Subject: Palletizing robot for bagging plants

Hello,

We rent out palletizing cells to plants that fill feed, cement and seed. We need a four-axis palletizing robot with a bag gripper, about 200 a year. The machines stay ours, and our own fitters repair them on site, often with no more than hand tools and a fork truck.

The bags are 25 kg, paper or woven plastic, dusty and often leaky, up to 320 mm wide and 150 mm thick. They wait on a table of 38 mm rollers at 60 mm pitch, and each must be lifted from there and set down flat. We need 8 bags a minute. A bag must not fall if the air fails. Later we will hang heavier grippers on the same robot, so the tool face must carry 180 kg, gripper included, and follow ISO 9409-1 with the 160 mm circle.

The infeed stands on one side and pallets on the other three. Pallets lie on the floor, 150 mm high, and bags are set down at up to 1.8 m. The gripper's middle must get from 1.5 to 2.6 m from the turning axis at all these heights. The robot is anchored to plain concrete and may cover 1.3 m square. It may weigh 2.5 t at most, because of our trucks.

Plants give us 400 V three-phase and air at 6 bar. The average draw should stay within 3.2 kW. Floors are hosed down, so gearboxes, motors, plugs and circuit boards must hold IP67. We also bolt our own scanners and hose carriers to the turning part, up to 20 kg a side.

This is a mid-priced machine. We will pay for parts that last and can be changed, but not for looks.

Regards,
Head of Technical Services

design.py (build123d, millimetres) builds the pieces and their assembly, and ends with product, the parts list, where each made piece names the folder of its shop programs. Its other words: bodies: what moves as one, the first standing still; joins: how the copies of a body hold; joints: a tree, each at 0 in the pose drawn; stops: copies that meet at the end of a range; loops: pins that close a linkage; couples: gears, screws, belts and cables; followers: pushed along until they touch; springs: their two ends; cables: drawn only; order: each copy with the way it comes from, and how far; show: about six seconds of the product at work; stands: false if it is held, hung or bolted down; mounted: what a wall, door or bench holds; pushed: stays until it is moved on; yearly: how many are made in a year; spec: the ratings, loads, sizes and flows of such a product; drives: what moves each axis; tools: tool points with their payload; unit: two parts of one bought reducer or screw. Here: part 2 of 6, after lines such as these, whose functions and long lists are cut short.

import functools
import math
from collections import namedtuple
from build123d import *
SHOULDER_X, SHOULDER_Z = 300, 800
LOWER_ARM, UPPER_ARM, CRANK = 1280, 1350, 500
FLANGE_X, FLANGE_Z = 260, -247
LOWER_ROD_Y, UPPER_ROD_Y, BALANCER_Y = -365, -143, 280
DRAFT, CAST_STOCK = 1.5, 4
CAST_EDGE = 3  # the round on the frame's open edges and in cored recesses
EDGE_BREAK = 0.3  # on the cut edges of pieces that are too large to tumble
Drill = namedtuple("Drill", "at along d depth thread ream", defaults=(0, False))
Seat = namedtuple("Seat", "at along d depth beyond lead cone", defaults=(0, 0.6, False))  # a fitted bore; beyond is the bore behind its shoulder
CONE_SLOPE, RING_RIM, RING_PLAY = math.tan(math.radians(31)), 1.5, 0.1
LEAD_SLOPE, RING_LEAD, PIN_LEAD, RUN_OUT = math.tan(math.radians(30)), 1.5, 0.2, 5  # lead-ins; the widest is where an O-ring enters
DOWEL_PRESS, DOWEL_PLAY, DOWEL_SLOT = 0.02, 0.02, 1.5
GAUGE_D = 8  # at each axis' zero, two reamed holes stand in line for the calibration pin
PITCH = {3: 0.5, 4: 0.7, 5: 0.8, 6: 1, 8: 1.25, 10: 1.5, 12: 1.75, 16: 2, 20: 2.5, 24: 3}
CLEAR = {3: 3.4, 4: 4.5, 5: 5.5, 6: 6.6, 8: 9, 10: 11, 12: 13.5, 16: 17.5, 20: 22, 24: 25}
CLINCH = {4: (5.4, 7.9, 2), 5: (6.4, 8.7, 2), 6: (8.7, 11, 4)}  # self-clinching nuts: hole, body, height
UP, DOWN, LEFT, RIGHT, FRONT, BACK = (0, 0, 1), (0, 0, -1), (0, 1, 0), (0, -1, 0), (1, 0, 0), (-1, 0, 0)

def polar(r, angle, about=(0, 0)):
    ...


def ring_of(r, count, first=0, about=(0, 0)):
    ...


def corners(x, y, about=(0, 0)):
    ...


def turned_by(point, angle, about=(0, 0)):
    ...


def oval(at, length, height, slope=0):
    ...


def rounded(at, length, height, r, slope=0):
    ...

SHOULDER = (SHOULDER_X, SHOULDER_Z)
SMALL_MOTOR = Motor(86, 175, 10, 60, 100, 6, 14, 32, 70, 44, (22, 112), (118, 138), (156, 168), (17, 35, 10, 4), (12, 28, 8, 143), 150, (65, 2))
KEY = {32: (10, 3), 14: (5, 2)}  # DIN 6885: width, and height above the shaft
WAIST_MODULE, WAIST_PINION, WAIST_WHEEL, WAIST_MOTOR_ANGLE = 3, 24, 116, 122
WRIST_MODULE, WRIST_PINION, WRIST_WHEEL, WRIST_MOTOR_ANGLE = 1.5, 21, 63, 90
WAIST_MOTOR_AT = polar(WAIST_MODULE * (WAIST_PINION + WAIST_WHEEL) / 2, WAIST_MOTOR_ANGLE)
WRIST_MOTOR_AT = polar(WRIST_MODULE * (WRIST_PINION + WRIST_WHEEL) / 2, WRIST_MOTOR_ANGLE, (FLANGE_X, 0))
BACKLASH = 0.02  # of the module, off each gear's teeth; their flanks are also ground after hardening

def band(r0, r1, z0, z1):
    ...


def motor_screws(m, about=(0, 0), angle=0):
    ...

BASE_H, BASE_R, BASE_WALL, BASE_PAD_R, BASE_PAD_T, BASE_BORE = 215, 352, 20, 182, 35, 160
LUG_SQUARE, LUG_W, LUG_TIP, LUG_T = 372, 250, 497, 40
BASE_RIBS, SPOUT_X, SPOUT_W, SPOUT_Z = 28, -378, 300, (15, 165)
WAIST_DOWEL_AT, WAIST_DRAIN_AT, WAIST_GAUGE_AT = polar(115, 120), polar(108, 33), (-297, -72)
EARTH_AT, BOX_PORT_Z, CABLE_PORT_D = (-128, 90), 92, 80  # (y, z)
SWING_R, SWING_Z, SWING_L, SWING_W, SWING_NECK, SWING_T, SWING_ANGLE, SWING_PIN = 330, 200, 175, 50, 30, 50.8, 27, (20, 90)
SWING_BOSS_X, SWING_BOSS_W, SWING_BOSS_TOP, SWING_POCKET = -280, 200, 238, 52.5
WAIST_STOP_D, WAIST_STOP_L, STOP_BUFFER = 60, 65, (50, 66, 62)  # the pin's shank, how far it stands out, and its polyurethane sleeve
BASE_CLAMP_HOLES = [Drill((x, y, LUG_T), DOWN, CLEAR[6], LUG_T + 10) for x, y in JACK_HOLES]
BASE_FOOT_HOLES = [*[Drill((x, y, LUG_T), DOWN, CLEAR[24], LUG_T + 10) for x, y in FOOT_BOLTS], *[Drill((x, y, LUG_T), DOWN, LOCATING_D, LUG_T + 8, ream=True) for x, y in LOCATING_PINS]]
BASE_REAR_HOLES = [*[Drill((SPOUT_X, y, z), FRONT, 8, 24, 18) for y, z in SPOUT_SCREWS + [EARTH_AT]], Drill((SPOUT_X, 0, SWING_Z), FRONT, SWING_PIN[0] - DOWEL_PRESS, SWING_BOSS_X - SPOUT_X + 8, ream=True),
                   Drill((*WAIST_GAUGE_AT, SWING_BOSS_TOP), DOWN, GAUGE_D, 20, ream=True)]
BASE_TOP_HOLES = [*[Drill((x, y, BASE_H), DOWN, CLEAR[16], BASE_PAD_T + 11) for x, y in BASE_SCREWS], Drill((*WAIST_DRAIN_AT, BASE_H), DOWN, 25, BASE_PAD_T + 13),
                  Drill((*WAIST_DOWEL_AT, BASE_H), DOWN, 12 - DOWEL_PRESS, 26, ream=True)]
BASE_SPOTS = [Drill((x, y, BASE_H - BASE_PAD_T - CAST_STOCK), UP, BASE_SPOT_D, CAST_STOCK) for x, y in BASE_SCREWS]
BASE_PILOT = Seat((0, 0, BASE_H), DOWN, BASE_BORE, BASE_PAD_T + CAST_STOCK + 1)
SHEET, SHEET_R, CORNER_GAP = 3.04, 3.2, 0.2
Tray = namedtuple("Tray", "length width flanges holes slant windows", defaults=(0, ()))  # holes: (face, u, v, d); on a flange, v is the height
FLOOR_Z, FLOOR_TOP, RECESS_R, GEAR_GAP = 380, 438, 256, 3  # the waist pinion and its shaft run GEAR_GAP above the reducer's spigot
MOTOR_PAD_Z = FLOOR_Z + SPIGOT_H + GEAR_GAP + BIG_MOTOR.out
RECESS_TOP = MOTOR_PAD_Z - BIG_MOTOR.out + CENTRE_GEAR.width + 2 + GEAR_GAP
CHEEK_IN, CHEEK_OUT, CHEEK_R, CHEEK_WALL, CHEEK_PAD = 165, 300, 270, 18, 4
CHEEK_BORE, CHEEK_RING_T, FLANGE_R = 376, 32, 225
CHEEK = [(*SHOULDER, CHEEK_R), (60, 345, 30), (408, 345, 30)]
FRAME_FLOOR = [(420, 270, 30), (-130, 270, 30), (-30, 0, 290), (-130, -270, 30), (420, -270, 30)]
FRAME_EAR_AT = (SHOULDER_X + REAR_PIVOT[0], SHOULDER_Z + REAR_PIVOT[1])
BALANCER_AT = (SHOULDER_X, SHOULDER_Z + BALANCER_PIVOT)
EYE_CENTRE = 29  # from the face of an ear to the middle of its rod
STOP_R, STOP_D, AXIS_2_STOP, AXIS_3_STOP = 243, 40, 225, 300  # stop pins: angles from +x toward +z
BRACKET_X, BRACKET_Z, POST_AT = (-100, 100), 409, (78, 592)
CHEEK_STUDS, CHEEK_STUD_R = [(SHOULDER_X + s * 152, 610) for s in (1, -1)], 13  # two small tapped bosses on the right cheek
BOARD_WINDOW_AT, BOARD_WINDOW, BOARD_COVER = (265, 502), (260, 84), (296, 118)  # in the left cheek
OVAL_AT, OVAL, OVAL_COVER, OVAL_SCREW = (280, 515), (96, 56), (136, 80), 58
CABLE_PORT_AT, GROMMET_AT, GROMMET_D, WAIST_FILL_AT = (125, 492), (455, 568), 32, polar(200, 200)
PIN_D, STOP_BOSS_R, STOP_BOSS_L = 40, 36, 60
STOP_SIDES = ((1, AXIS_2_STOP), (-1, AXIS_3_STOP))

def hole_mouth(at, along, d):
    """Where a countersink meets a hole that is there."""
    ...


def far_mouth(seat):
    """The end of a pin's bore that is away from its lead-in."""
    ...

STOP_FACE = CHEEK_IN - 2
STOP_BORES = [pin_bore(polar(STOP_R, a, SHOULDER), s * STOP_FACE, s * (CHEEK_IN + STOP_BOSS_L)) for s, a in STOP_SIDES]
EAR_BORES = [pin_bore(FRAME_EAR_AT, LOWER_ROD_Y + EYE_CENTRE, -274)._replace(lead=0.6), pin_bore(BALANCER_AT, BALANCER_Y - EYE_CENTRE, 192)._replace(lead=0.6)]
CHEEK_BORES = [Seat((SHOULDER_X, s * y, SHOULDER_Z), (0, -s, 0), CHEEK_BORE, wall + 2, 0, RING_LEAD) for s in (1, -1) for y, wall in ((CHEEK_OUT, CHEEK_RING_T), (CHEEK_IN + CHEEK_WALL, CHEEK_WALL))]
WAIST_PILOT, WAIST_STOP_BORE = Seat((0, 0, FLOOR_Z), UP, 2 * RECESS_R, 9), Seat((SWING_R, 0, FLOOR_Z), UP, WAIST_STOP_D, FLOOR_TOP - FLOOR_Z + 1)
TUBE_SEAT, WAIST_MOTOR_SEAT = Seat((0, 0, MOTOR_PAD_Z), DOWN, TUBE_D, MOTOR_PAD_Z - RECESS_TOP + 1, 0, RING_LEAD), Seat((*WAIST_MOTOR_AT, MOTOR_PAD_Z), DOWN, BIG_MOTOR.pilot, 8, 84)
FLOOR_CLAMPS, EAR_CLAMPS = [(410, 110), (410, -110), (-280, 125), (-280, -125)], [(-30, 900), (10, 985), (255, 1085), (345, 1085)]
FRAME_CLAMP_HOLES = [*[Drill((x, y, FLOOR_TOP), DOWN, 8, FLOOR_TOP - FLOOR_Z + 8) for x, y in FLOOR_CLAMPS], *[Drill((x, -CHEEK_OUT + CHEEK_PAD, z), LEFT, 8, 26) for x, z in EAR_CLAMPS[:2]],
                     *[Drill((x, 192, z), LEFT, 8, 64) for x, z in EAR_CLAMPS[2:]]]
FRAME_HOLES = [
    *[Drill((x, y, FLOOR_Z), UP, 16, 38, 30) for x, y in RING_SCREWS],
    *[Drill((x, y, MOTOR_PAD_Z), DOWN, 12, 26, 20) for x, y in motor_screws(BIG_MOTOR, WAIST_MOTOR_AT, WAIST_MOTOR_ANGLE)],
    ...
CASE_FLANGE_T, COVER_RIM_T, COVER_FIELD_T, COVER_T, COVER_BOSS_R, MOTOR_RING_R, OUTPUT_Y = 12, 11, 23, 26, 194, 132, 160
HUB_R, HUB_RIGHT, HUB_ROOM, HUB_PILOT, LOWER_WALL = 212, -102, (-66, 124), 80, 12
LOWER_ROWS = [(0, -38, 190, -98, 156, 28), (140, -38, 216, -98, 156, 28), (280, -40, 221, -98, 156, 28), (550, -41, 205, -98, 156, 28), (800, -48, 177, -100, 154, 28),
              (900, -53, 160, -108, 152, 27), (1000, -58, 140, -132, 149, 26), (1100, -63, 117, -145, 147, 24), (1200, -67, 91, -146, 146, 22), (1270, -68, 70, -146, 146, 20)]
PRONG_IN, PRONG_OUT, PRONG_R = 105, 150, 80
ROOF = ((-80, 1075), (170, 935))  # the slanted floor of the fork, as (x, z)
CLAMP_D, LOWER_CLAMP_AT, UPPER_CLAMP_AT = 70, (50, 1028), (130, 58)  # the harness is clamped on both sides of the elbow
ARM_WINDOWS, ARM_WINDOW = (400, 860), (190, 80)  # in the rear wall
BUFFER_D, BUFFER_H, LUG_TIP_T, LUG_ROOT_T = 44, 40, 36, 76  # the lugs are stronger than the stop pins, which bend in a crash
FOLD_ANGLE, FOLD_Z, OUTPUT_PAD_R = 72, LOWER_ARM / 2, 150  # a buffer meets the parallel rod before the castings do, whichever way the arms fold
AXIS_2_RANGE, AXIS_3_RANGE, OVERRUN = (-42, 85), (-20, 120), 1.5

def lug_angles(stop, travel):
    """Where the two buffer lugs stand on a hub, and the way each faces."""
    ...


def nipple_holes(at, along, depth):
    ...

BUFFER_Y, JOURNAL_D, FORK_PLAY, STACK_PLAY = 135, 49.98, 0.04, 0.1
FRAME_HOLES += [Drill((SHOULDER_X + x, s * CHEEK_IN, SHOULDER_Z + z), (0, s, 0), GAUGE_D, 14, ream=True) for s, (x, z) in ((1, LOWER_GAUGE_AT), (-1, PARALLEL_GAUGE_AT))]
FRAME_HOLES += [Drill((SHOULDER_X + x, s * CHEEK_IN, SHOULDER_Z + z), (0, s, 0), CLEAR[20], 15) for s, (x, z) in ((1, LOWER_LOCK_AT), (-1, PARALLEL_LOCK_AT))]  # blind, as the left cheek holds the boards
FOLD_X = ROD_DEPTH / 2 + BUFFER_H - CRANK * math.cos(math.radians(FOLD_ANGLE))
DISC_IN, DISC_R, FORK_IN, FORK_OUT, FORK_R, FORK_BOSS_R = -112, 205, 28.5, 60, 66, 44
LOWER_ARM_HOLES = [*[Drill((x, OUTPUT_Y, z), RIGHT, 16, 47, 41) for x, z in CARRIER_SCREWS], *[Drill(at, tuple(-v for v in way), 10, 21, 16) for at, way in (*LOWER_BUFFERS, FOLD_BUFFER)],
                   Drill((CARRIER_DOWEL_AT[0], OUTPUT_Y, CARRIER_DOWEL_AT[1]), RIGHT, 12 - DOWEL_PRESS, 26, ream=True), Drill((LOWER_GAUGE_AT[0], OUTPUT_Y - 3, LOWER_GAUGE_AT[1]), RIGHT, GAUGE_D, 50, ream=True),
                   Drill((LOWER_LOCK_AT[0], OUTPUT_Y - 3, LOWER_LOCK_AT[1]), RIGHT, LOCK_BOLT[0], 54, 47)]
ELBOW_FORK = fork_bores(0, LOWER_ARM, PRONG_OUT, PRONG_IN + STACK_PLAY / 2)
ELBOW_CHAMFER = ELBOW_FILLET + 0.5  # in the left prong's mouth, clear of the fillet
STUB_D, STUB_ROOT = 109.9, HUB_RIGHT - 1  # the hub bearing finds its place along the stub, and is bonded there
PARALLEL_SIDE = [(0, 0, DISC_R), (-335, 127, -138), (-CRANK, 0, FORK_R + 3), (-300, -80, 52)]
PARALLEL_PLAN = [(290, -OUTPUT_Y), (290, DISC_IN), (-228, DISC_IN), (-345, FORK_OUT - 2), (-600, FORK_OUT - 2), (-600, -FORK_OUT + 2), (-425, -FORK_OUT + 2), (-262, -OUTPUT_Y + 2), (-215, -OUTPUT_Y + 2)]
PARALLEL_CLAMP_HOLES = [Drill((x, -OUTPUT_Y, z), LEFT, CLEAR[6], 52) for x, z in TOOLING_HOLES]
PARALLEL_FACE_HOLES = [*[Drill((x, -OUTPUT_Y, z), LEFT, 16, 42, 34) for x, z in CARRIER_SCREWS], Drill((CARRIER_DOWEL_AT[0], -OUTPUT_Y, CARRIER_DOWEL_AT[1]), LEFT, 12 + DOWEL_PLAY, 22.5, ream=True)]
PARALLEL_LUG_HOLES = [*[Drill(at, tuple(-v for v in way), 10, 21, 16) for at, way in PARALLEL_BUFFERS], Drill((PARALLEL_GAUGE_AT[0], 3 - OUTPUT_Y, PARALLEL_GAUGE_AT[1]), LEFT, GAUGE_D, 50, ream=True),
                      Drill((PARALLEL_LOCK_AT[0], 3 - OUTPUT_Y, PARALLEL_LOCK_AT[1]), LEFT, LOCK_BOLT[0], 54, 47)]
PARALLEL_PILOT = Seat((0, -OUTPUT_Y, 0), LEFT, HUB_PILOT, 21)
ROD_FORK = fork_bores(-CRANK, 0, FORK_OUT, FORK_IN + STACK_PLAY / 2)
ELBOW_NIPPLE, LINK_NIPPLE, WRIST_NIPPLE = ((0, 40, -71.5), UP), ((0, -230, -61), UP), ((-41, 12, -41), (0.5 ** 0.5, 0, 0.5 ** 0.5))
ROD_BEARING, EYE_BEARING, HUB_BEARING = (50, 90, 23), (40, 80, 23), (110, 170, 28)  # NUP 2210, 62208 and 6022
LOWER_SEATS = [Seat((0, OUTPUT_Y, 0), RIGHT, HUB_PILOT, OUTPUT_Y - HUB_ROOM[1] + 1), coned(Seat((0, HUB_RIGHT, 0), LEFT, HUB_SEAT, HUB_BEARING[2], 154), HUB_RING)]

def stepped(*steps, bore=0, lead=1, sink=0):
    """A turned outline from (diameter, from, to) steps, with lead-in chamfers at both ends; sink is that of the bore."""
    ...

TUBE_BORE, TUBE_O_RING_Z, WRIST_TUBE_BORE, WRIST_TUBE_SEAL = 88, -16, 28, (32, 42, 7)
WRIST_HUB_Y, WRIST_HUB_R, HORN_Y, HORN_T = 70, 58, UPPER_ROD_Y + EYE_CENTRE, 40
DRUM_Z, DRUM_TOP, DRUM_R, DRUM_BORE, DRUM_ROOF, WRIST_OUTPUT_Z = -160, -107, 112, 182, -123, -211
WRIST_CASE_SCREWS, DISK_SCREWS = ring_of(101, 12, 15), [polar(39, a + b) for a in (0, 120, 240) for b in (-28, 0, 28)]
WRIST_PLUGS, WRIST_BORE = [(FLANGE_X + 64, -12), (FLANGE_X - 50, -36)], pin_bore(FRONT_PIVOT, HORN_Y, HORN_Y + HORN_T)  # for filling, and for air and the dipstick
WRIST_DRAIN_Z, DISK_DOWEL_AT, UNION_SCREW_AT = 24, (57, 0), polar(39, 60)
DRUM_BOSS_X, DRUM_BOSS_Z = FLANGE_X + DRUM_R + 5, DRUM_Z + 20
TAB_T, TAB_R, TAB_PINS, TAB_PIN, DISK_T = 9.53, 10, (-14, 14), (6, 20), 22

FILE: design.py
TAB_PAD, TAB_PAD_H, TAB_PAD_DRAFT, HORN_EAR_R = oval((FLANGE_X, DRUM_BOSS_Z), 52, 24), 6, 5, 36
DRUM_PILOT, WRIST_MOTOR_SEAT = Seat((FLANGE_X, 0, DRUM_Z), UP, DRUM_BORE, 9, 0, 1.2), Seat((*WRIST_MOTOR_AT, DRUM_TOP), DOWN, SMALL_MOTOR.pilot, 5, 39)
WRIST_TUBE_SEAT = Seat((FLANGE_X, 0, DRUM_TOP), DOWN, WRIST_TUBE_SEAL[0], DRUM_TOP - DRUM_ROOF + 1)
WRIST_HOLES = [*[Drill((FLANGE_X + x, y, DRUM_Z), UP, 8, 23, 18) for x, y in WRIST_CASE_SCREWS], *[Drill((x, y, DRUM_TOP), DOWN, 6, 14, 11.5) for x, y in motor_screws(SMALL_MOTOR, WRIST_MOTOR_AT, WRIST_MOTOR_ANGLE)],
               *[Drill((x, y, DRUM_TOP), DOWN, 16, 28, 20) for x, y in WRIST_PLUGS], *nipple_holes(*WRIST_NIPPLE, 23),
               Drill((FLANGE_X, HORN_Y, DRUM_BOSS_Z), LEFT, 8, 18, 13), *[Drill((FLANGE_X + x, HORN_Y, DRUM_BOSS_Z), LEFT, TAB_PIN[0], 14) for x in TAB_PINS]]
DISK_H = WRIST_OUTPUT_Z - FLANGE_Z
TOOL_CIRCLE = ring_of(80, 12)  # ISO 9409-1-160-11-M12: a dowel at the first place, pilot 100 H7
TURNING_DISK = [(24, DISK_H), (64, DISK_H), (65, DISK_H - 1), (65, DISK_T), (99, DISK_T), (100, DISK_T - 1), (100, 1), (99, 0), (51, 0), (50, 1), (50, 8), (48.5, 8), (48.5, 18), (24, 18)]
DISK_HOLES = [Drill((*TOOL_CIRCLE[0], 0), UP, 12, DISK_T + 6, ream=True), *[Drill((x, y, 0), UP, 12, DISK_T + 7.5, DISK_T + 3.6) for x, y in TOOL_CIRCLE[1:]], *[Drill((x, y, 18), UP, CLEAR[10], DISK_H - 13) for x, y in DISK_SCREWS]]
DISK_JIG_HOLES = [Drill((*DISK_DOWEL_AT, DISK_H), DOWN, 8 - DOWEL_PRESS, 17, ream=True), Drill((*UNION_SCREW_AT, 18), UP, 5, 15, 11), Drill((0, -100, DISK_T / 2), LEFT, GAUGE_D, 11, ream=True)]
UNION_D, UNION_END, UNION_NECK = 46, -45, 20  # air and the bus cross axis 6 in a rotary union with a slip ring

# ---------------------------------------------------------------- gripper; z from the tool flange
# Flange, column and mount plate are one steel weldment. The column's ends are bevelled and welded with a 7 fillet on top, so that 1 g sideways on the rated load gives 12 MPa in the throat.
ADAPTER_T, COLUMN_W, COLUMN_WALL, COLUMN_R, COLUMN_BEVEL, MOUNT_T, BEAM_TOP = 20, 100, 8, 12, 5, 19.05, -190
ADAPTER_WASHER = (13, 19.5, 2)
COLUMN_L = -BEAM_TOP - MOUNT_T - ADAPTER_T
ADAPTER = [(25, -ADAPTER_T), (99, -ADAPTER_T), (100, 1 - ADAPTER_T), (100, -1), (99, 0), (49.95, 0), (49.95, 4), (49, 5), (25, 5)]
ADAPTER_SCREWS = [TOOL_CIRCLE[k] for k in (2, 4, 8, 10)]  # a long key reaches these through the finished gripper
ADAPTER_HOLES = [Drill((*TOOL_CIRCLE[0], 0), DOWN, 11.97, ADAPTER_T + 6, ream=True), *[Drill((x, y, 0), DOWN, CLEAR[12], ADAPTER_T + 6) for x, y in ADAPTER_SCREWS]]
COLUMN_HOLES = [Drill((*polar(COLUMN_W / 2, a), COLUMN_L / 2), (*polar(-1, a), 0), 50, COLUMN_WALL + 17) for a in (0, 90, 180, 270)]
BEAM, BEAM_X, BEAM_L, END_PLATE_T = 40, 155, 700, 9.53
FRAME_W = 2 * BEAM_X + BEAM
JAW_Y, JAW_Z, JAW_SHAFT_D, JAW_SHAFT_L, JAW_PLATE_T = 140, -340, 25, 446, 15.88
BLOCK, BLOCK_SCREW, BLOCK_BORE = (70, 145, 30), 22, 41
BLOCK_SCREWS = [(s * BEAM_X, j * JAW_Y + v) for s in (1, -1) for j in (1, -1) for v in (-BLOCK_SCREW, BLOCK_SCREW)]
DECK_Y, DECK_L, SHELF_T = 272, 156, 9.53
SHELF_SCREWS, BEAM_SCREWS = corners(BEAM_X, 48), corners(BEAM_X, 80)
BEAM_HOLES = [Drill((0, BEAM / 2, y), RIGHT, CLEAR[8], BEAM + 5) for y in sorted({y for _, y in BLOCK_SCREWS + BEAM_SCREWS} | {s * DECK_Y + y for s in (1, -1) for _, y in SHELF_SCREWS})] + [
    Drill((0, 0, s * BEAM_L / 2), (0, 0, -s), 8, 22, 17) for s in (1, -1)]
BLOCK_TOP = BEAM_TOP - BEAM - JAW_Z
BLOCK_HOLES = [Drill((v, BLOCK_TOP, BLOCK[2] / 2), RIGHT, 8, 33, 28) for v in (-BLOCK_SCREW, BLOCK_SCREW)]
ARM_X, LEVER_X, LEVER_L, LEG_Y, BAR_Z, BAR, BAR_L = 210, 90, 100, 75, -375, 30, 530  # jaw plates are drawn from their shaft
JAW_LEG = [(LEG_Y + 8, BAR_Z - 7, 8), (LEG_Y + 30, BAR_Z - 7, 8)]
SWING_ARM = [(0, 0, 32), (-12, -140, 14), (LEG_Y - 20, -195, -20), *JAW_LEG, (LEG_Y + 58, -188, -20), (162, -154, 14)]
JAW_STRUT = [(0, 0, 28), (LEG_Y - 40, -140, -40), *JAW_LEG, (LEG_Y - 2, -120, 40)]
JAW_LEVER = [(0, LEVER_L, 15), *JAW_STRUT]
JAW_PLATE_HOLES = [Drill((0, 0, JAW_PLATE_T), DOWN, JAW_SHAFT_D, JAW_PLATE_T + 9, ream=True), Drill((-32, 0, JAW_PLATE_T / 2), FRONT, 8, 80), Drill((LEG_Y, BAR_Z + 5, JAW_PLATE_T / 2), FRONT, 8, 24, 19)]
CLEVIS_W, CLEVIS_BUSH = 35, (12, 14, 15)
LEVER_HOLE = Drill((0, LEVER_L, JAW_PLATE_T), DOWN, CLEVIS_BUSH[1], JAW_PLATE_T + 6, ream=True)
JAW_XS = (-ARM_X, -LEVER_X, LEVER_X, ARM_X)
JAW_SHAFT_HOLES = [Drill((JAW_SHAFT_D / 2, 0, x), BACK, 8, JAW_SHAFT_D + 5) for x in JAW_XS]
JAW_SHAFT = stepped((JAW_SHAFT_D - 0.02, -JAW_SHAFT_L / 2, JAW_SHAFT_L / 2))
JAW_COLLAR = stepped((31, 0, ARM_X - JAW_PLATE_T / 2 - BEAM_X - BLOCK[2] / 2), bore=25.2, lead=0.5)
TINE_D, TINE_PITCH, TINES, TINE_DROP, TINE_REACH, TINE_BEND = 16, 60, 9, 95, 150, 32
TINE_XS = [TINE_PITCH * (k - TINES // 2) for k in range(TINES)]
TINE_HOLE = Drill((0, -TINE_D / 2, 0), LEFT, 6, TINE_D + 4)  # a spring pin holds each tine
TINE_SEATS = [Drill((x, 0, -BAR / 2), UP, TINE_D + 0.03, BAR + 7, ream=True) for x in TINE_XS]
TINE_BAR_HOLES = [Drill((x, -BAR / 2, 0), LEFT, d, BAR + 4) for d, places in ((TINE_HOLE.d, TINE_XS), (CLEAR[8], JAW_XS)) for x in places]
SIDE_PLATE = Tray(BAR_L, 130, {"+y": 24}, [("base", x, -50, d) for d, places in ((TINE_HOLE.d + 1, TINE_XS), (CLEAR[8], JAW_XS)) for x in places])
CYLINDER_REAR_Y, CYLINDER_Z, CYLINDER_STROKE = 215, JAW_Z + LEVER_L, 50
HANGER_H = BEAM_TOP - CYLINDER_Z
HANGER = [(0, 0, 16), (50, HANGER_H - 22, 10), (57, HANGER_H - 3, 3), (-7, HANGER_H - 3, 3)]
HANGER_SCREWS = (6, 42)
HANGER_HOLES = [Drill((0, 0, JAW_PLATE_T), DOWN, CLEVIS_BUSH[1], JAW_PLATE_T + 6, ream=True), *[Drill((v, HANGER_H, JAW_PLATE_T / 2), RIGHT, 8, 23, 18) for v in HANGER_SCREWS]]
SHELF_HANGER = [(LEVER_X, CYLINDER_REAR_Y + v - DECK_Y) for v in HANGER_SCREWS]
VALVE_SCREWS = [(-125, 10), (45, 10)]
PRESS_BODY, PRESS_STROKE, PRESS_SCREWS = (50, 146, 290), 200, corners(15, 64)
HOLD_DOWN_Z = BEAM_TOP - PRESS_BODY[2] - 30
# The bag sensor stands in the mount plate, and looks down through a window of the hold-down plate, midway between two tines
SENSOR_AT = (-TINE_PITCH / 2, -100)
MOUNT_EDGE_Y, MOUNT_HOLLOW_R = 20 - SENSOR_AT[1], 25  # the mount plate's hollow sides pass outside the sensor's nut
SENSOR_WINDOW = ((SENSOR_AT[0], SENSOR_AT[1] + 8), 60, 72)  # it also lets the key through to the third adapter screw
HOLD_DOWN = Tray(380, 290, {"+y": 24, "-y": 24}, [("base", 0, y, CLEAR[8]) for y in (-25, 25)] + [("base", *ADAPTER_SCREWS[k], 22) for k in (0, 1, 3)], windows=[SENSOR_WINDOW])
BOX_W, BOX_H, BOX_DEPTH, BOX_BACK = 366, 186, 152, -196
BOX_CABLE_HOLE, BOX_BUS_HOLE, BOX_MODULE = (-60, 20), (-20, -20), [(40, 10), (140, 10)]
BOX_CABLES = {"valves": (-5, -6, 5), "jaw 1": (-8, 3, 4), "jaw 2": (0, 8, 4), "hold-down": (8, 3, 4), "bag": (5, -6, 4)}  # places in the grommet, and diameters
DOOR_GASKET, DOOR_GASKET_W = (BOX_W - 2, BOX_H, 5), 12  # squeezed by a third
DOOR_SCREW_V = (-55, 55)
CONTROL_BOX = Tray(BOX_W, BOX_H, {s: BOX_DEPTH for s in ("+x", "-x", "+y", "-y")},
                 [("-y", x, DECK_Y + y + BOX_BACK, CLEAR[8]) for x, y in SHELF_SCREWS] + [("-y", -x, DECK_Y + y + BOX_BACK, 16) for x, y in SHELF_HANGER]
                 + [("base", *BOX_CABLE_HOLE, GROMMET_D), ("base", *BOX_BUS_HOLE, 20.5)] + [("base", x, y, CLINCH[5][0]) for x, y in BOX_MODULE] + [(s, v, BOX_DEPTH - 12, CLINCH[4][0]) for s in ("+x", "-x") for v in DOOR_SCREW_V])
BOX_DOOR = Tray(BOX_W + 2 * SHEET, BOX_H, {"+x": 26, "-x": 26}, [(s, v, 12 + SHEET + SHEET_R, 5) for s in ("+x", "-x") for v in DOOR_SCREW_V] + [("base", 0, 30, 19.5)])

# ---------------------------------------------------------------- boards, on the inside of the left cheek's cover
BOARD_T, STANDOFF, GASKET_T, GASKET_FITTED = 1.6, 30, 1.5, 1.2
MEASURE_BOARD, MEASURE_AT = (150, 76), (50, 0)
BRAKE_BOARD, BRAKE_AT = (94, 76), (-78, 0)
MEASURE_HOLES, BRAKE_HOLES = corners(MEASURE_BOARD[0] / 2 - 5, 33), corners(BRAKE_BOARD[0] / 2 - 5, 33)
BUTTONS = [(BRAKE_AT[0] + x, 0) for x in (-33, -11, 11, 33)]
# Plugs, from the middle of each board: the controller's cable, then the motors of axes 1, 2, 3 and 6.
MEASURE_PLUGS, BATTERY_PLUG = [(-52, 20), (-51, -24), (51, -24), (-17, -24), (17, -24)], (58, 12)
BRAKE_PLUGS = [(0, 22), *((x - BRAKE_AT[0], -20) for x, _ in BUTTONS)]
BUTTON_PINS = (-2.5, 2.5)
GUARD, GUARD_WELL, GUARD_SCREWS = (96, 40, 15.88), 16, [(BRAKE_AT[0] + s * 22, s * 13) for s in (1, -1)]  # each button lies 6 deep in a well
GUARD_HOLES = [*[Drill((x, y, GUARD[2]), DOWN, GUARD_WELL, GUARD[2] + 6) for x, y in BUTTONS], *[Drill((x, y, 0), UP, 4, 12.5, 9) for x, y in GUARD_SCREWS]]
BATTERY_SCREWS = [(MEASURE_AT[0] + x, 0) for x in (-36, 36)]
STANDOFFS = [(MEASURE_AT[0] + x, y) for x, y in MEASURE_HOLES] + [(BRAKE_AT[0] + x, y) for x, y in BRAKE_HOLES]

# ================================================================ features
def on(at, z=UP, x=None):
    """The place of a copy whose own z points along z."""
    return Location(Plane(origin=at, z_dir=z, x_dir=x or ((0, 1, 0) if abs(z[0]) > 0.99 else (Vector(FRONT) - Vector(z) * z[0]).normalized())))


def side(y):
    """The side view's plane at y: its x and y are the robot's x and z."""
    return Plane.XZ.offset(-y)


def outline(points):
    return Face(Wire.make_polygon([(*p, 0) for p in points]))


def belt_arcs(circles, grow=0):
    """Start, middle and end of each arc of a belt laid counter-clockwise round (x, y, r) circles; a negative r is a hollow corner."""
    ways = []
    for (x0, y0, r0), (x1, y1, r1) in zip(circles, circles[1:] + circles[:1]):
        ways.append(math.degrees(math.atan2(y1 - y0, x1 - x0) - math.acos((r0 - r1) / math.hypot(x1 - x0, y1 - y0))))
    arcs = []
    for (x, y, r), before, after in zip(circles, ways[-1:] + ways, ways):
        sweep = (after - before) % 360 - 360 * (r < 0)
        arcs.append([polar(r + grow, before + sweep * f, (x, y)) for f in (0, 0.5, 1)])
    return arcs


def belt(circles, grow=0):
    if len(circles) == 1:
        return Face(Wire.make_circle(circles[0][2] + grow, Plane((*circles[0][:2], 0))))
    arcs = belt_arcs(circles, grow)
    return Face(Wire([e for a, b in zip(arcs, arcs[1:] + arcs[:1]) for e in (Edge.make_three_point_arc(*a), Edge.make_line(a[2], b[0]))]))


def cut_square(width, cut):
    return [turned_by(p, a) for a in (0, 90, 180, 270) for p in ((width / 2, width / 2 - cut), (width / 2 - cut, width / 2))]


def slab(face, plane, height, draft=0, edge=0):
    """A face raised from a plane, drawn in by the draft, with its far edge rounded."""
    face, way = plane * face, plane.z_dir * height
    if face.normal_at().dot(way) < 0:
        face = -face
    solid = Solid.extrude_taper(face, way, draft) if draft else Solid.extrude(face, way)
    return solid.fillet(edge, solid.faces().sort_by(Axis(plane.origin, way))[-1].edges()) if edge else solid


def across(circles, y0, y1, draft=0, edge=0, grow=0):
    """A side-view outline raised from y0 to y1."""
    return slab(belt(circles, grow), side(y0), y0 - y1, draft, edge)


def upright(circles, z0, z1, draft=0, edge=0, grow=0):
    return slab(belt(circles, grow), Plane.XY.offset(z0), z1 - z0, draft, edge)


def eased(solid, *ways):
    """A cast feature, with the edges rounded on the faces that lie furthest along each way."""
    return solid.fillet(CAST_EDGE, [edge for way in ways for edge in solid.faces().sort_by(Axis((0, 0, 0), way))[-1].edges()])


def block(x, y, z):
    return Solid.make_box(*(abs(b - a) for a, b in (x, y, z)), Plane((min(x), min(y), min(z))))


def rod(d, at, along, length):
    return Solid.make_cylinder(d / 2, length, Plane(origin=at, z_dir=along))


def join(*solids):
    add(list(solids))


def remove(*solids):
    add(list(solids), mode=Mode.SUBTRACT)


def spin(profile, mode=Mode.ADD):
    """Revolves an (r, z) outline about z."""
    revolve(Plane.XZ * outline(profile), Axis.Z, mode=mode)


def bore(holes):
    """Drilled, reamed and tapped holes; threads are plain, at their major diameter."""
    tools = []
    for h in holes:
        r = (round(h.d - PITCH[h.d] + 0.01, 1) if h.thread else h.d) / 2
        shape = [(0, -1), (h.d / 2, -1), *([(h.d / 2, h.thread), (r, h.thread)] if h.thread else []), (r, h.depth - 0.6 * r), (0, h.depth)]
        tools.append(on(h.at, h.along) * Solid.revolve(Plane.XZ * outline(shape), 360, Axis.Z))
    remove(*tools)


def counterbore(holes):
    remove(*(rod(h.d, h.at, h.along, h.depth) for h in holes))


def countersink(holes, size=EDGE_BREAK):
    """Breaks the edge at each hole's mouth."""
    remove(*(on(h.at, h.along) * Solid.make_cone(h.d / 2 + size, h.d / 2 - size, 2 * size) for h in holes))


def bore_outline(s, stock=0):
    """Radius and depth along a fitted bore, from beyond its mouth."""
    r, foot = s.d / 2 - stock, s.beyond / 2 - 1
    cone = [(foot, s.depth + (r - foot) * CONE_SLOPE)] if s.cone and not stock else []
    return [(r + s.lead + RUN_OUT * LEAD_SLOPE, -RUN_OUT), (r, s.lead / LEAD_SLOPE), (r, s.depth - stock * bool(s.beyond)), *cone]


def fitted(seats, stock=0):
    """The room that bores take, each with its lead-in."""
    return [on(s.at, s.along) * Solid.revolve(Plane.XZ * outline([(0, -RUN_OUT), *rim, (0, rim[-1][1])]), 360, Axis.Z) for s in seats for rim in [bore_outline(s, stock)]]


def beam_section(row, place):
    """A box section with round corners, whose top and bottom fall away from y = 0 by the draft."""
    s, low, high, right, left, r = row
    fall, tilt = math.tan(math.radians(DRAFT)), math.radians(DRAFT)
    edges, ends = [], []
    for y, sy in ((left, 1), (right, -1)):
        sides = []
        for v, sv in ((high, 1), (low, -1)):
            cy = y - sy * r
            cv = v - sv * (abs(cy) * fall + r / math.cos(tilt))
            arc = [place(s, cv + sv * r * math.cos(a), cy + sy * r * math.sin(a)) for a in (tilt, math.pi / 4, math.pi / 2)]
            edges += [Edge.make_line(place(s, v, 0), arc[0]), Edge.make_three_point_arc(*arc)]
            sides.append(arc[2])
        ends.append(Edge.make_line(*sides))
    return Wire([edges[0], edges[1], ends[0], edges[3], edges[2], edges[6], edges[7], ends[1], edges[5], edges[4]])


def row_at(rows, s):
    """The section at s, on curves that pass through the rows and never overshoot them."""
    rates = [[(v - u) / (b[0] - a[0]) for u, v in zip(a, b)] for a, b in zip(rows, rows[1:])]
    slopes = [rates[0], *([2 * p * q / (p + q) if p * q > 0 else 0 for p, q in zip(a, b)] for a, b in zip(rates, rates[1:])), rates[-1]]
    k = max(i for i in range(len(rows) - 1) if i == 0 or rows[i][0] <= s)
    h = rows[k + 1][0] - rows[k][0]
    t = (s - rows[k][0]) / h
    return [(1 + 2 * t) * (1 - t) ** 2 * a + t * (1 - t) ** 2 * h * p + t * t * (3 - 2 * t) * b + t * t * (t - 1) * h * q for a, b, p, q in zip(rows[k], rows[k + 1], slopes[k], slopes[k + 1])]


def beam(rows, place, wall=0, span=None, step=55):
    """A smooth box girder through rows; with wall, the room inside it."""
    s0, s1 = span or (rows[0][0], rows[-1][0])
    count, sections = round((s1 - s0) / step), []
    for k in range(count + 1):
        row = row_at(rows, s := s0 + (s1 - s0) * k / count)
        lean = [math.hypot(1, b - a) for a, b in zip(row_at(rows, s - 0.5), row_at(rows, s + 0.5))]
        sections.append(beam_section([s, *(row[i] + wall * lean[i] * (1 if i % 2 else -1) for i in range(1, 5)), row[5] - wall], place))
    return Solid.make_loft(sections)


def along_x(s, v, y):
    return s, y, v


def along_z(s, v, y):
    return v, y, s


def gear_outline(module, teeth):
    """Involute teeth at 20 degrees, the first on +x."""
    pitch = module * teeth / 2
    base, tip, root = pitch * math.cos(math.radians(20)), pitch + module, pitch - 1.25 * module
    roll = lambda r: math.tan(a := math.acos(min(base / r, 1))) - a
    half = lambda r: math.degrees((math.pi / 2 - BACKLASH) / teeth + roll(pitch) - roll(r))
    start, edges = max(base, root), []
    for a in (k * 360 / teeth for k in range(teeth)):
        for s in (-1, 1):
            edges.append(Edge.make_three_point_arc(*(polar(r, a + s * half(r)) for r in (start, (2 * start + tip) / 3, tip))))
            if start > root:
                edges.append(Edge.make_line(polar(root, a + s * half(start)), polar(start, a + s * half(start))))
        edges.append(Edge.make_three_point_arc(*(polar(tip, a + s * half(tip)) for s in (-1, 0, 1))))
        edges.append(Edge.make_three_point_arc(polar(root, a + half(start)), polar(root, a + 180 / teeth), polar(root, a + 360 / teeth - half(start))))
    return Face(Wire(edges))


def keyway(shaft, z0, z1):
    return block((0, shaft / 2 + KEY[shaft][1] + 0.3), (-KEY[shaft][0] / 2, KEY[shaft][0] / 2), (z0, z1))


FLANGE_WAYS = {"+x": 0, "+y": 90, "-x": 180, "-y": 270}


def tray_sides(t):
    """For each edge: how far its flange's outer face stands from the middle, and where the flat base ends."""
    out = {s: (t.length if s[1] == "x" else t.width) / 2 for s in FLANGE_WAYS}
    return out, {s: v - (SHEET + SHEET_R) * (s in t.flanges) for s, v in out.items()}


def tray_span(t, s):
    """The ends of a flange along its edge: of its bend, which stops short of a neighbour's, and of its wall, which closes the corner."""
    flat, other = tray_sides(t)[1], "y" if s[1] == "x" else "x"
    return [(-flat["-" + other] - more * ("-" + other in t.flanges), flat["+" + other] + more * ("+" + other in t.flanges)) for more in (-1.5, SHEET_R - CORNER_GAP)]


def tray_wall(t, s):
    """A flange above its bend, as (u, v), from its foot at one end round to the other."""
    ((u0, u1), (w0, w1)), foot, height = tray_span(t, s), SHEET + SHEET_R, t.flanges[s]
    ends = [[(u, foot), *([(u, foot + 1.5), (w, foot + 1.5)] if w != u else []), (w + slant, height)] for u, w, slant in ((u0, w0, t.slant * (s[1] == "y")), (u1, w1, 0))]
    return ends[1] + ends[0][::-1]


def tray_point(t, s, u, v, inset=0):
    out = tray_sides(t)[0][s] - inset if s != "base" else 0
    return {"base": (u, v, inset), "+x": (out, u, v), "-x": (-out, u, v), "+y": (u, out, v), "-y": (u, -out, v)}[s]


def folded(t):
    """A sheet with flanges bent up from its edges."""
    flat, reach = tray_sides(t)[1], SHEET + SHEET_R
    with BuildPart() as part:
        join(block((-flat["-x"], flat["+x"]), (-flat["-y"], flat["+y"]), (0, SHEET)))
        for s in t.flanges:
            u0, u1 = tray_span(t, s)[0]
            out, run = Vector(*polar(1, FLANGE_WAYS[s]), 0), Vector(LEFT if s[1] == "x" else FRONT)
            root = Face(Wire.make_polygon([out * flat[s] + run * u + Vector(0, 0, z) for u, z in ((u0, 0), (u1, 0), (u1, SHEET), (u0, SHEET))]))
            revolve(root, Axis(out * flat[s] + Vector(0, 0, reach), out.cross(Vector(UP))), 90)
            extrude(Face(Wire.make_polygon([tray_point(t, s, u, v) for u, v in tray_wall(t, s)])), SHEET, -out)
        for window in t.windows:
            remove(upright(rounded(*window, 2), 0, SHEET))
        cut_faces = [face for face in part.faces() if any(abs(edge.length - SHEET) < 0.001 for edge in face.edges())]
        shut = lambda at: math.dist((abs(at.X), abs(at.Y)), (t.length / 2 - SHEET, t.width / 2 - SHEET)) < 2 * CORNER_GAP  # where two flanges meet
        chamfer([edge for face in cut_faces for edge in face.edges() if edge.length > 4 * SHEET and not shut(edge.center())], EDGE_BREAK)
        for s, u, v, d in t.holes:
            remove(rod(d, tray_point(t, s, u, v, -1), UP if s == "base" else (*polar(-1, FLANGE_WAYS[s]), 0), SHEET + 2))
    return part.part


def turned(profile, holes=(), groove=()):
    with BuildPart() as part:
        spin(profile)
        if groove:
            spin(groove, Mode.SUBTRACT)
        if holes:
            bore(holes)
    return part.part


def plate(face, thickness, openings=(), holes=(), edge=0):
    """A flat piece; openings: (x, y, diameter); edge: the chamfer round its outline."""
    with BuildPart() as part:
        extrude(face, thickness, UP)
        if edge:
            chamfer(part.edges().filter_by(Plane.XY), edge)
        if openings:
            remove(*(rod(d, (x, y, 0), UP, thickness) for x, y, d in openings))
        if holes:
            bore(holes)
    return part.part


def sawn_tube(d, wall, z0, z1):
    """Round tube along z, with the outer edge broken at both ends."""
    with BuildPart() as tube:
        spin(band(d / 2 - wall, d / 2, z0, z1))
        chamfer(tube.edges().filter_by(GeomType.CIRCLE).group_by(SortBy.RADIUS)[-1], EDGE_BREAK)
    return tube.part


def box_tube(width, wall, r, length, start=0, end=0, holes=()):
    """Square tube along z, with mitres about y."""
    with BuildPart() as part:
        with BuildSketch(Plane.XY.offset(-width)):
            RectangleRounded(width, width, r)
            RectangleRounded(width - 2 * wall, width - 2 * wall, r - wall, mode=Mode.SUBTRACT)
        extrude(amount=length + 2 * width)
        split(bisect_by=Plane((0, 0, 0), z_dir=(-math.tan(math.radians(start)), 0, 1)), keep=Keep.TOP)
        split(bisect_by=Plane((0, 0, length), z_dir=(-math.tan(math.radians(end)), 0, 1)), keep=Keep.BOTTOM)
        if holes:
            bore(holes)
    return part.part


# ================================================================ castings; stock is what the foundry leaves on machined faces
LUG = [(250, -LUG_W / 2), (LUG_SQUARE * 2 ** 0.5 - LUG_W / 2, -LUG_W / 2), (LUG_TIP, LUG_TIP - LUG_SQUARE * 2 ** 0.5), (LUG_TIP, LUG_SQUARE * 2 ** 0.5 - LUG_TIP), (LUG_SQUARE * 2 ** 0.5 - LUG_W / 2, LUG_W / 2), (250, LUG_W / 2)]


def base_skin(stock=0):
    top = BASE_H + stock
    with BuildPart() as base:
        with BuildSketch(Plane.XZ) as drum:
            Polygon((0, -stock), (BASE_R, -stock), (BASE_R, 0.5), (BASE_R - 14, 172), (BASE_PAD_R + 12, 200), (BASE_PAD_R, 206), (BASE_PAD_R - 0.4, top), (0, top), align=None)
            fillet(drum.vertices().sort_by_distance((BASE_R - 14, 172, 0))[0], 26)
        revolve(axis=Axis.Z)
        for a in (45, 135, 225, 315):
            lug = outline([turned_by(p, a) for p in LUG])
            join(slab(lug, Plane.XY, LUG_T, DRAFT, 5))
            if stock:
                join(slab(lug, Plane.XY, -stock))
            for v in (-104, 104):  # the gussets that flank each pair of bolts
                gusset = slab(belt(rounded((345, v), 110, 28, 8)), Plane.XY.offset(LUG_T - 6), 150, 2).split(Plane((402, 0, LUG_T - 4), z_dir=(0.85, 0, 0.53)), Keep.BOTTOM)
                join(gusset.rotate(Axis.Z, a))
            web = slab(belt(rounded((360, 0), 60, 16, 6)), Plane.XY.offset(LUG_T - 6), 70, 2).split(Plane((386, 0, LUG_T), z_dir=(0.8, 0, 0.6)), Keep.BOTTOM)  # a short rib between them
            join(web.rotate(Axis.Z, a))
        rib = slab(belt(oval((262, 0), 112, 22)), Plane.XY.offset(165), 44, 5).split(Plane((206, 0, 207), z_dir=(0.13, 0, 1)), Keep.BOTTOM)
        join(*(rib.rotate(Axis.Z, k * 360 / BASE_RIBS) for k in range(BASE_RIBS)))
        join(slab(belt(rounded((0, sum(SPOUT_Z) / 2), SPOUT_W, SPOUT_Z[1] - SPOUT_Z[0], 14)), Plane.YZ.offset(-270), SPOUT_X + 270))
        join(upright(rounded(((SPOUT_X + SWING_BOSS_X) / 2, 0), SWING_BOSS_X - SPOUT_X, SWING_BOSS_W, 10), SPOUT_Z[1] - 4, SWING_BOSS_TOP))
    return base.part


def base_room(stock=0):
    roof, hole = BASE_H - BASE_PAD_T - CAST_STOCK, BASE_BORE / 2 - stock
    with BuildPart() as room:
        with BuildSketch(Plane.XZ) as drum:
            Polygon((0, -40), (BASE_R - 52, -40), (BASE_R - 52, 24), (BASE_R - BASE_WALL - 4, 44), (BASE_R - BASE_WALL - 13, 155), (BASE_PAD_R + 12, roof), (hole, roof),
                    (hole, BASE_H + 40), (0, BASE_H + 40), align=None)
            fillet(drum.vertices().sort_by_distance((BASE_R - BASE_WALL - 13, 155, 0))[0], 14)
        revolve(axis=Axis.Z)
        join(slab(belt(rounded((0, BOX_PORT_Z), 212, 92, 20)), Plane.YZ.offset(-250), SPOUT_X - 40 + 250))
    return room.part


def swing_pocket():
    """A vee whose flanks take the swinging stop at both ends of its swing."""
    half, lean = SWING_NECK / 2, math.radians(SWING_ANGLE)
    flank = [(s * (h * math.tan(lean) + half / math.cos(lean)), SWING_Z + h) for s, h in ((1, -half - 4), (1, 70), (-1, 70), (-1, -half - 4))]
    return slab(outline(flank), Plane.YZ.offset(-SWING_R - SWING_POCKET / 2), SWING_POCKET) + rod(SWING_W + 16, (-SWING_R - SWING_POCKET / 2, 0, SWING_Z + 5), FRONT, SWING_POCKET)


def make_base(stock=0):
    with BuildPart() as base:
        join(base_skin(stock))
        remove(base_room(stock), swing_pocket())
        if not stock:
            remove(*fitted([BASE_PILOT]))
            counterbore(BASE_SPOTS)
            bore(BASE_CLAMP_HOLES + BASE_FOOT_HOLES + BASE_REAR_HOLES + BASE_TOP_HOLES)
    return base.part


FRAME_EAR = [(*FRAME_EAR_AT, 64), (-62, 690, -90), (70, 640, 40), (*SHOULDER, CHEEK_R - 3)]
BALANCER_EAR = [(*BALANCER_AT, 46), (SHOULDER_X - 75, SHOULDER_Z + 236, 20), (SHOULDER_X + 75, SHOULDER_Z + 236, 20)]
CHEEK_SKIN = CHEEK_OUT - CHEEK_PAD
MOTOR_PAD, FLOOR_BOSSES = rounded(WAIST_MOTOR_AT, 182, 182, 16, WAIST_MOTOR_ANGLE), [(0, 0, 74), (*WAIST_FILL_AT, 16)]
BOSS_HOLLOW, HOLLOW_RS, HOLLOW_DRAFT = 9, (68, 20), 45  # the core hollows the floor under its bosses, so that they are no thicker than what feeds them
BRACKET_PAD = (-135, 190), (FLOOR_Z, FLOOR_TOP - 4)  # its spans along x and z
Pad = namedtuple("Pad", "circles root draft grow", defaults=(0,))  # on a cheek; it rises from |y| = root
BOTH_PADS = [Pad([(*SHOULDER, FLANGE_R + 3)], CHEEK_SKIN - 2, 10), Pad([(*POST_AT, 34)], CHEEK_SKIN - 30, 3)]
SIDE_PADS = {1: [Pad(rounded(BOARD_WINDOW_AT, *BOARD_COVER, 12), CHEEK_SKIN - 20, 3, 2), Pad([(*GROMMET_AT, 27)], CHEEK_SKIN - 20, 3)],
             -1: [Pad(oval(OVAL_AT, *OVAL_COVER), CHEEK_SKIN - 2, 10, 3), *(Pad([(*at, CHEEK_STUD_R)], CHEEK_SKIN - 2, 10) for at in CHEEK_STUDS)]}

STOP_PAD_R, STOP_PAD_BEVEL = 30, 1.5  # no cutter reaches round a stop pin's pad, so its bevel is cast
# The mouths of holes that stay open are countersunk.
FRAME_MOUTHS = [*[hole_mouth((x, y, z), way, 8) for x, y in (*FLOOR_CLAMPS, WAIST_GAUGE_AT) for z, way in ((FLOOR_TOP, DOWN), (FLOOR_Z, UP))],
                *[hole_mouth((x, y, z), way, 8) for x, z in EAR_CLAMPS[:2] for y, way in ((1 - CHEEK_SKIN, LEFT), (21 - CHEEK_SKIN, RIGHT))],
                *[hole_mouth((x, y, z), way, 8) for x, z in EAR_CLAMPS[2:] for y, way in ((192, LEFT), (BALANCER_Y - EYE_CENTRE - 9, RIGHT))],
                *[hole_mouth((x, -CHEEK_OUT, z), LEFT, 8) for x, z in CHEEK_STUDS], hole_mouth((SWING_R, 0, FLOOR_TOP), DOWN, WAIST_STOP_D), *map(far_mouth, EAR_BORES)]


def stop_pad(s, angle, stock):
    (x, z), height, face_r = polar(STOP_R, angle, SHOULDER), CHEEK_IN + 4 - STOP_FACE, STOP_PAD_R - STOP_PAD_BEVEL
    profile = [(0, 0), (STOP_PAD_R, 0), (STOP_PAD_R, height - STOP_PAD_BEVEL), (face_r, height), *[(face_r, height + stock)] * bool(stock), (0, height + stock)]
    return on((x, s * (CHEEK_IN + 4), z), (0, -s, 0)) * Solid.revolve(Plane.XZ * outline(profile), 360, Axis.Z)


def cheek_pads(pads, s, face):
    left = [across(pad.circles, pad.root, face, pad.draft, grow=pad.grow) for pad in pads]
    return left if s > 0 else [pad.rotate(Axis((pad.center().X, 0, 0), UP), 180) for pad in left]


@functools.cache
def frame_skin(stock=0):
    skin, face = CHEEK_SKIN, CHEEK_OUT + stock
    with BuildPart() as frame:
        for s, stop in STOP_SIDES:
            join(eased(across(CHEEK, s * CHEEK_IN, s * skin, DRAFT, 22), (0, -s, 0)), stop_pad(s, stop, stock))
            join(*cheek_pads(BOTH_PADS, s, face))
        join(eased(across(FRAME_EAR, -232, -skin + 1, DRAFT, 16), LEFT))
        remove(across(FRAME_EAR, -231, -skin + 21, 3, 8, -22) - across(CHEEK, -200, -CHEEK_OUT, grow=-6))
        join(across([(*FRAME_EAR_AT, 46)], -274, LOWER_ROD_Y + EYE_CENTRE - stock, 4))
        join(eased(across(BALANCER_EAR, 192, BALANCER_Y - EYE_CENTRE - 9, DRAFT), LEFT, RIGHT), across([(*BALANCER_AT, 38)], 220, BALANCER_Y - EYE_CENTRE + stock, DRAFT))
        for s, pads in SIDE_PADS.items():
            join(*cheek_pads(pads, s, face))
        remove(block((-400, 700), (-400, 400), (200, FLOOR_Z + 2 * CAST_EDGE)))
        with BuildPart(mode=Mode.ADD):
            join(eased(upright(FRAME_FLOOR, FLOOR_Z, FLOOR_TOP, 0, 8, grow=-2), DOWN), upright([(0, 0, RECESS_R + 34)], FLOOR_Z - stock, FLOOR_Z + 1))
            join(*(block(BRACKET_PAD[0], (s * 280, s * face), BRACKET_PAD[1]) for s in (1, -1)))
            join(upright(MOTOR_PAD, FLOOR_TOP - 10, MOTOR_PAD_Z + stock))
            join(*(upright([circle], FLOOR_TOP - 10, MOTOR_PAD_Z + stock) for circle in FLOOR_BOSSES))
    return frame.part


def make_frame(stock=0):
    with BuildPart() as frame:
        join(frame_skin(stock))
        for s, stop in STOP_SIDES:  # the room in each cheek
            room = across(CHEEK, s * (CHEEK_IN + CHEEK_WALL), s * (CHEEK_SKIN - CHEEK_WALL), DRAFT, 6, -CHEEK_WALL) - [
                block((0, 700), (-400, 400), (200, FLOOR_TOP + 2)), across([(*SHOULDER, FLANGE_R + 4)], s * (CHEEK_OUT - CHEEK_RING_T), s * CHEEK_OUT),
                across([(*POST_AT, 24)], s * (CHEEK_OUT - 40), s * CHEEK_OUT), across([(*polar(STOP_R, stop, SHOULDER), STOP_BOSS_R)], s * CHEEK_IN, s * (CHEEK_IN + STOP_BOSS_L))]
            remove(room)
            remove(across([(*CABLE_PORT_AT, CABLE_PORT_D / 2)], s * 150, s * 200))
        remove(across(rounded(BOARD_WINDOW_AT, *BOARD_WINDOW, 4), 260, 320), across(oval(OVAL_AT, *OVAL), -260, -320))
        remove(upright([(0, 0, RECESS_R + 1)], FLOOR_Z + 8, RECESS_TOP), upright([(*WAIST_MOTOR_AT, WAIST_MOTOR_SEAT.beyond / 2)], FLOOR_Z + 10, MOTOR_PAD_Z + stock))
        remove(*(upright([(x, y, r)], RECESS_TOP, RECESS_TOP + BOSS_HOLLOW, HOLLOW_DRAFT) for (x, y, _), r in zip(FLOOR_BOSSES, HOLLOW_RS)))
        remove(across(oval(OVAL_AT, *OVAL_COVER), CHEEK_WALL - CHEEK_SKIN, CHEEK_WALL - CHEEK_OUT, HOLLOW_DRAFT, grow=3))  # and the wall behind the oval pad
        remove(*fitted([*CHEEK_BORES, WAIST_PILOT, TUBE_SEAT, WAIST_MOTOR_SEAT], stock))
        if not stock:
            pads = [face for face in frame.faces().filter_by(Plane.XY) if abs(face.center().Z - MOTOR_PAD_Z) < 0.01]
            pads += [face for face in frame.faces().filter_by(Plane.XZ) if abs(abs(face.center().Y) - CHEEK_OUT) < 0.01]
            chamfer([edge for face in pads for edge in face.outer_wire().edges()], EDGE_BREAK)
            remove(*fitted([*STOP_BORES, *EAR_BORES, WAIST_STOP_BORE]))
            bore(FRAME_CLAMP_HOLES + FRAME_HOLES)
            countersink(FRAME_MOUTHS)
    return frame.part


def lug_outlines(stop, travel):
    return [[(*turned_by((r, -way * v), a), k) for r, v, k in [(266, 4, 4), (266, LUG_TIP_T - 4, 4), (176, LUG_ROOT_T + 6, 4), (176, 4, 4)][::-way]] for a, way in lug_angles(stop, travel)]


def buffer_lugs(stop, travel, y0, y1):
    return [across(lug, y0, y1) for lug in lug_outlines(stop, travel)]


def roof_side(drop):
    (x0, z0), (x1, z1) = ROOF
    return outline([(x0 - 40, z0 - drop), (x0, z0 - drop), (x1, z1 - drop), (x1 + 60, z1 - drop - 34), (x1 + 60, 1400), (x0 - 40, 1400)])


def fork_bosses(x, z, inside, stock):
    """The ground faces inside a fork; their slopes lead the hub in."""
    return [across([(x, z, 41)], s * (inside + 3), s * (inside + STACK_PLAY / 2 - stock), 45) for s in (1, -1)]


FOLD_PAD = rounded((FOLD_X + 17, FOLD_Z), 34, 64, 6)


@functools.cache
def lower_arm_skin(stock=0):
    with BuildPart() as arm:
        join(beam(LOWER_ROWS, along_z))
        hub = across([(0, 0, HUB_R)], 0, OUTPUT_Y - 3, DRAFT) + across([(0, 0, OUTPUT_PAD_R + 1)], OUTPUT_Y - 4, OUTPUT_Y + stock, 5) + across([(0, 0, HUB_R)], 0, HUB_RIGHT, DRAFT, 6)
        elbow = across([(0, LOWER_ARM, PRONG_R)], 0, PRONG_OUT + stock, DRAFT) + across([(0, LOWER_ARM, PRONG_R)], 0, -PRONG_OUT - stock, DRAFT)
        join(hub, elbow)
        join(*buffer_lugs(AXIS_2_STOP, AXIS_2_RANGE, -DISC_IN, OUTPUT_Y - 3), across(FOLD_PAD, -28, 28))
    return arm.part


@functools.cache
def lower_arm_room(stock=0):
    with BuildPart() as room:
        join(beam(LOWER_ROWS, along_z, LOWER_WALL, (120, 1100)))
        remove(slab(roof_side(16), side(200), 400))
        remove(block((-300, 300), (HUB_ROOM[1] - 1, 200), (0, 215)), block((-300, 300), (-200, HUB_ROOM[0] + 1), (0, 140)))
        join(across([(0, 0, HUB_R - 18)], *HUB_ROOM), slab(outline([(0, 0), (-52, 150), (-52, 260), (-260, 260), (-260, -260), (150, -260)]), side(HUB_ROOM[1] - 14), HUB_ROOM[1] - 14 - HUB_ROOM[0]))
        join(*fitted(LOWER_SEATS, stock), across([(0, 0, LOWER_SEATS[1].beyond / 2)], -50, -90))
        for z in ARM_WINDOWS:
            join(slab(belt(oval((30, z), *ARM_WINDOW, 90)), Plane.YZ.offset(0), -110))
        join(slab(roof_side(0), side(PRONG_IN + 3), 2 * PRONG_IN + 6) - fork_bosses(0, LOWER_ARM, PRONG_IN, stock))
        x, z = LOWER_CLAMP_AT  # a boss for the harness in the floor of the fork
        remove(upright([(x, 0, CLAMP_D / 2 + 11)], z - 73, z))
        join(upright([(x, 0, CLAMP_D / 2)], z - 90, z + 10))
    return room.part


def make_lower_arm(stock=0):
    with BuildPart() as arm:
        join(lower_arm_skin(stock))
        remove(lower_arm_room(stock))
        if not stock:
            remove(*fitted(ELBOW_FORK))
            countersink(ELBOW_FORK[:1], ELBOW_CHAMFER)
            bore(LOWER_ARM_HOLES)
    return arm.part


def fork_gap(x, stock, x0, x1):
    """The slot for the parallel rod's eye, with a machined boss in each prong."""
    return block((x0, x1), (-FORK_IN - 3, FORK_IN + 3), (-200, 200)) - fork_bosses(x, 0, FORK_IN, stock)


def make_parallel_arm(stock=0):
    with BuildPart() as arm:
        join(across(PARALLEL_SIDE, DISC_IN - 2, -OUTPUT_Y, DRAFT), across(PARALLEL_SIDE, DISC_IN - 2, FORK_OUT, DRAFT))
        add(slab(outline(PARALLEL_PLAN), Plane.XY.offset(-300), 600), mode=Mode.INTERSECT)
        remove(slab(belt([(-318, -68, 14), (-368, 17, 14), (-420, -17, 14)]), Plane.XY.offset(-300), 600))
        join(across([(0, 0, OUTPUT_PAD_R)], DISC_IN - 10, -OUTPUT_Y - stock), across([(-CRANK, 0, FORK_BOSS_R)], -FORK_OUT - stock, FORK_OUT + stock))
        remove(fork_gap(-CRANK, stock, -600, -366))
        join(*buffer_lugs(AXIS_3_STOP, AXIS_3_RANGE, DISC_IN - 1, 3 - OUTPUT_Y))
        join(across([(0, 0, 62)], DISC_IN, STUB_ROOT + stock), across([(0, 0, STUB_D / 2 + stock)], STUB_ROOT, HUB_RIGHT + HUB_BEARING[2]))
        remove(*fitted([PARALLEL_PILOT], stock), across([(0, 0, HUB_PILOT / 2 + 3)], -140, 0))
        if not stock:
            chamfer([edge for edge in arm.edges().filter_by(GeomType.CIRCLE) if abs(edge.radius - STUB_D / 2) < 0.01 and edge.center().Y > HUB_RIGHT], 0.6)
            chamfer([edge for edge in arm.edges().filter_by(GeomType.CIRCLE) if abs(edge.radius - FORK_BOSS_R) < 0.01 and abs(edge.center().Y) > FORK_OUT - 0.01], EDGE_BREAK)
            remove(*fitted(ROD_FORK))
            bore(PARALLEL_CLAMP_HOLES + PARALLEL_FACE_HOLES + PARALLEL_LUG_HOLES)
    return arm.part
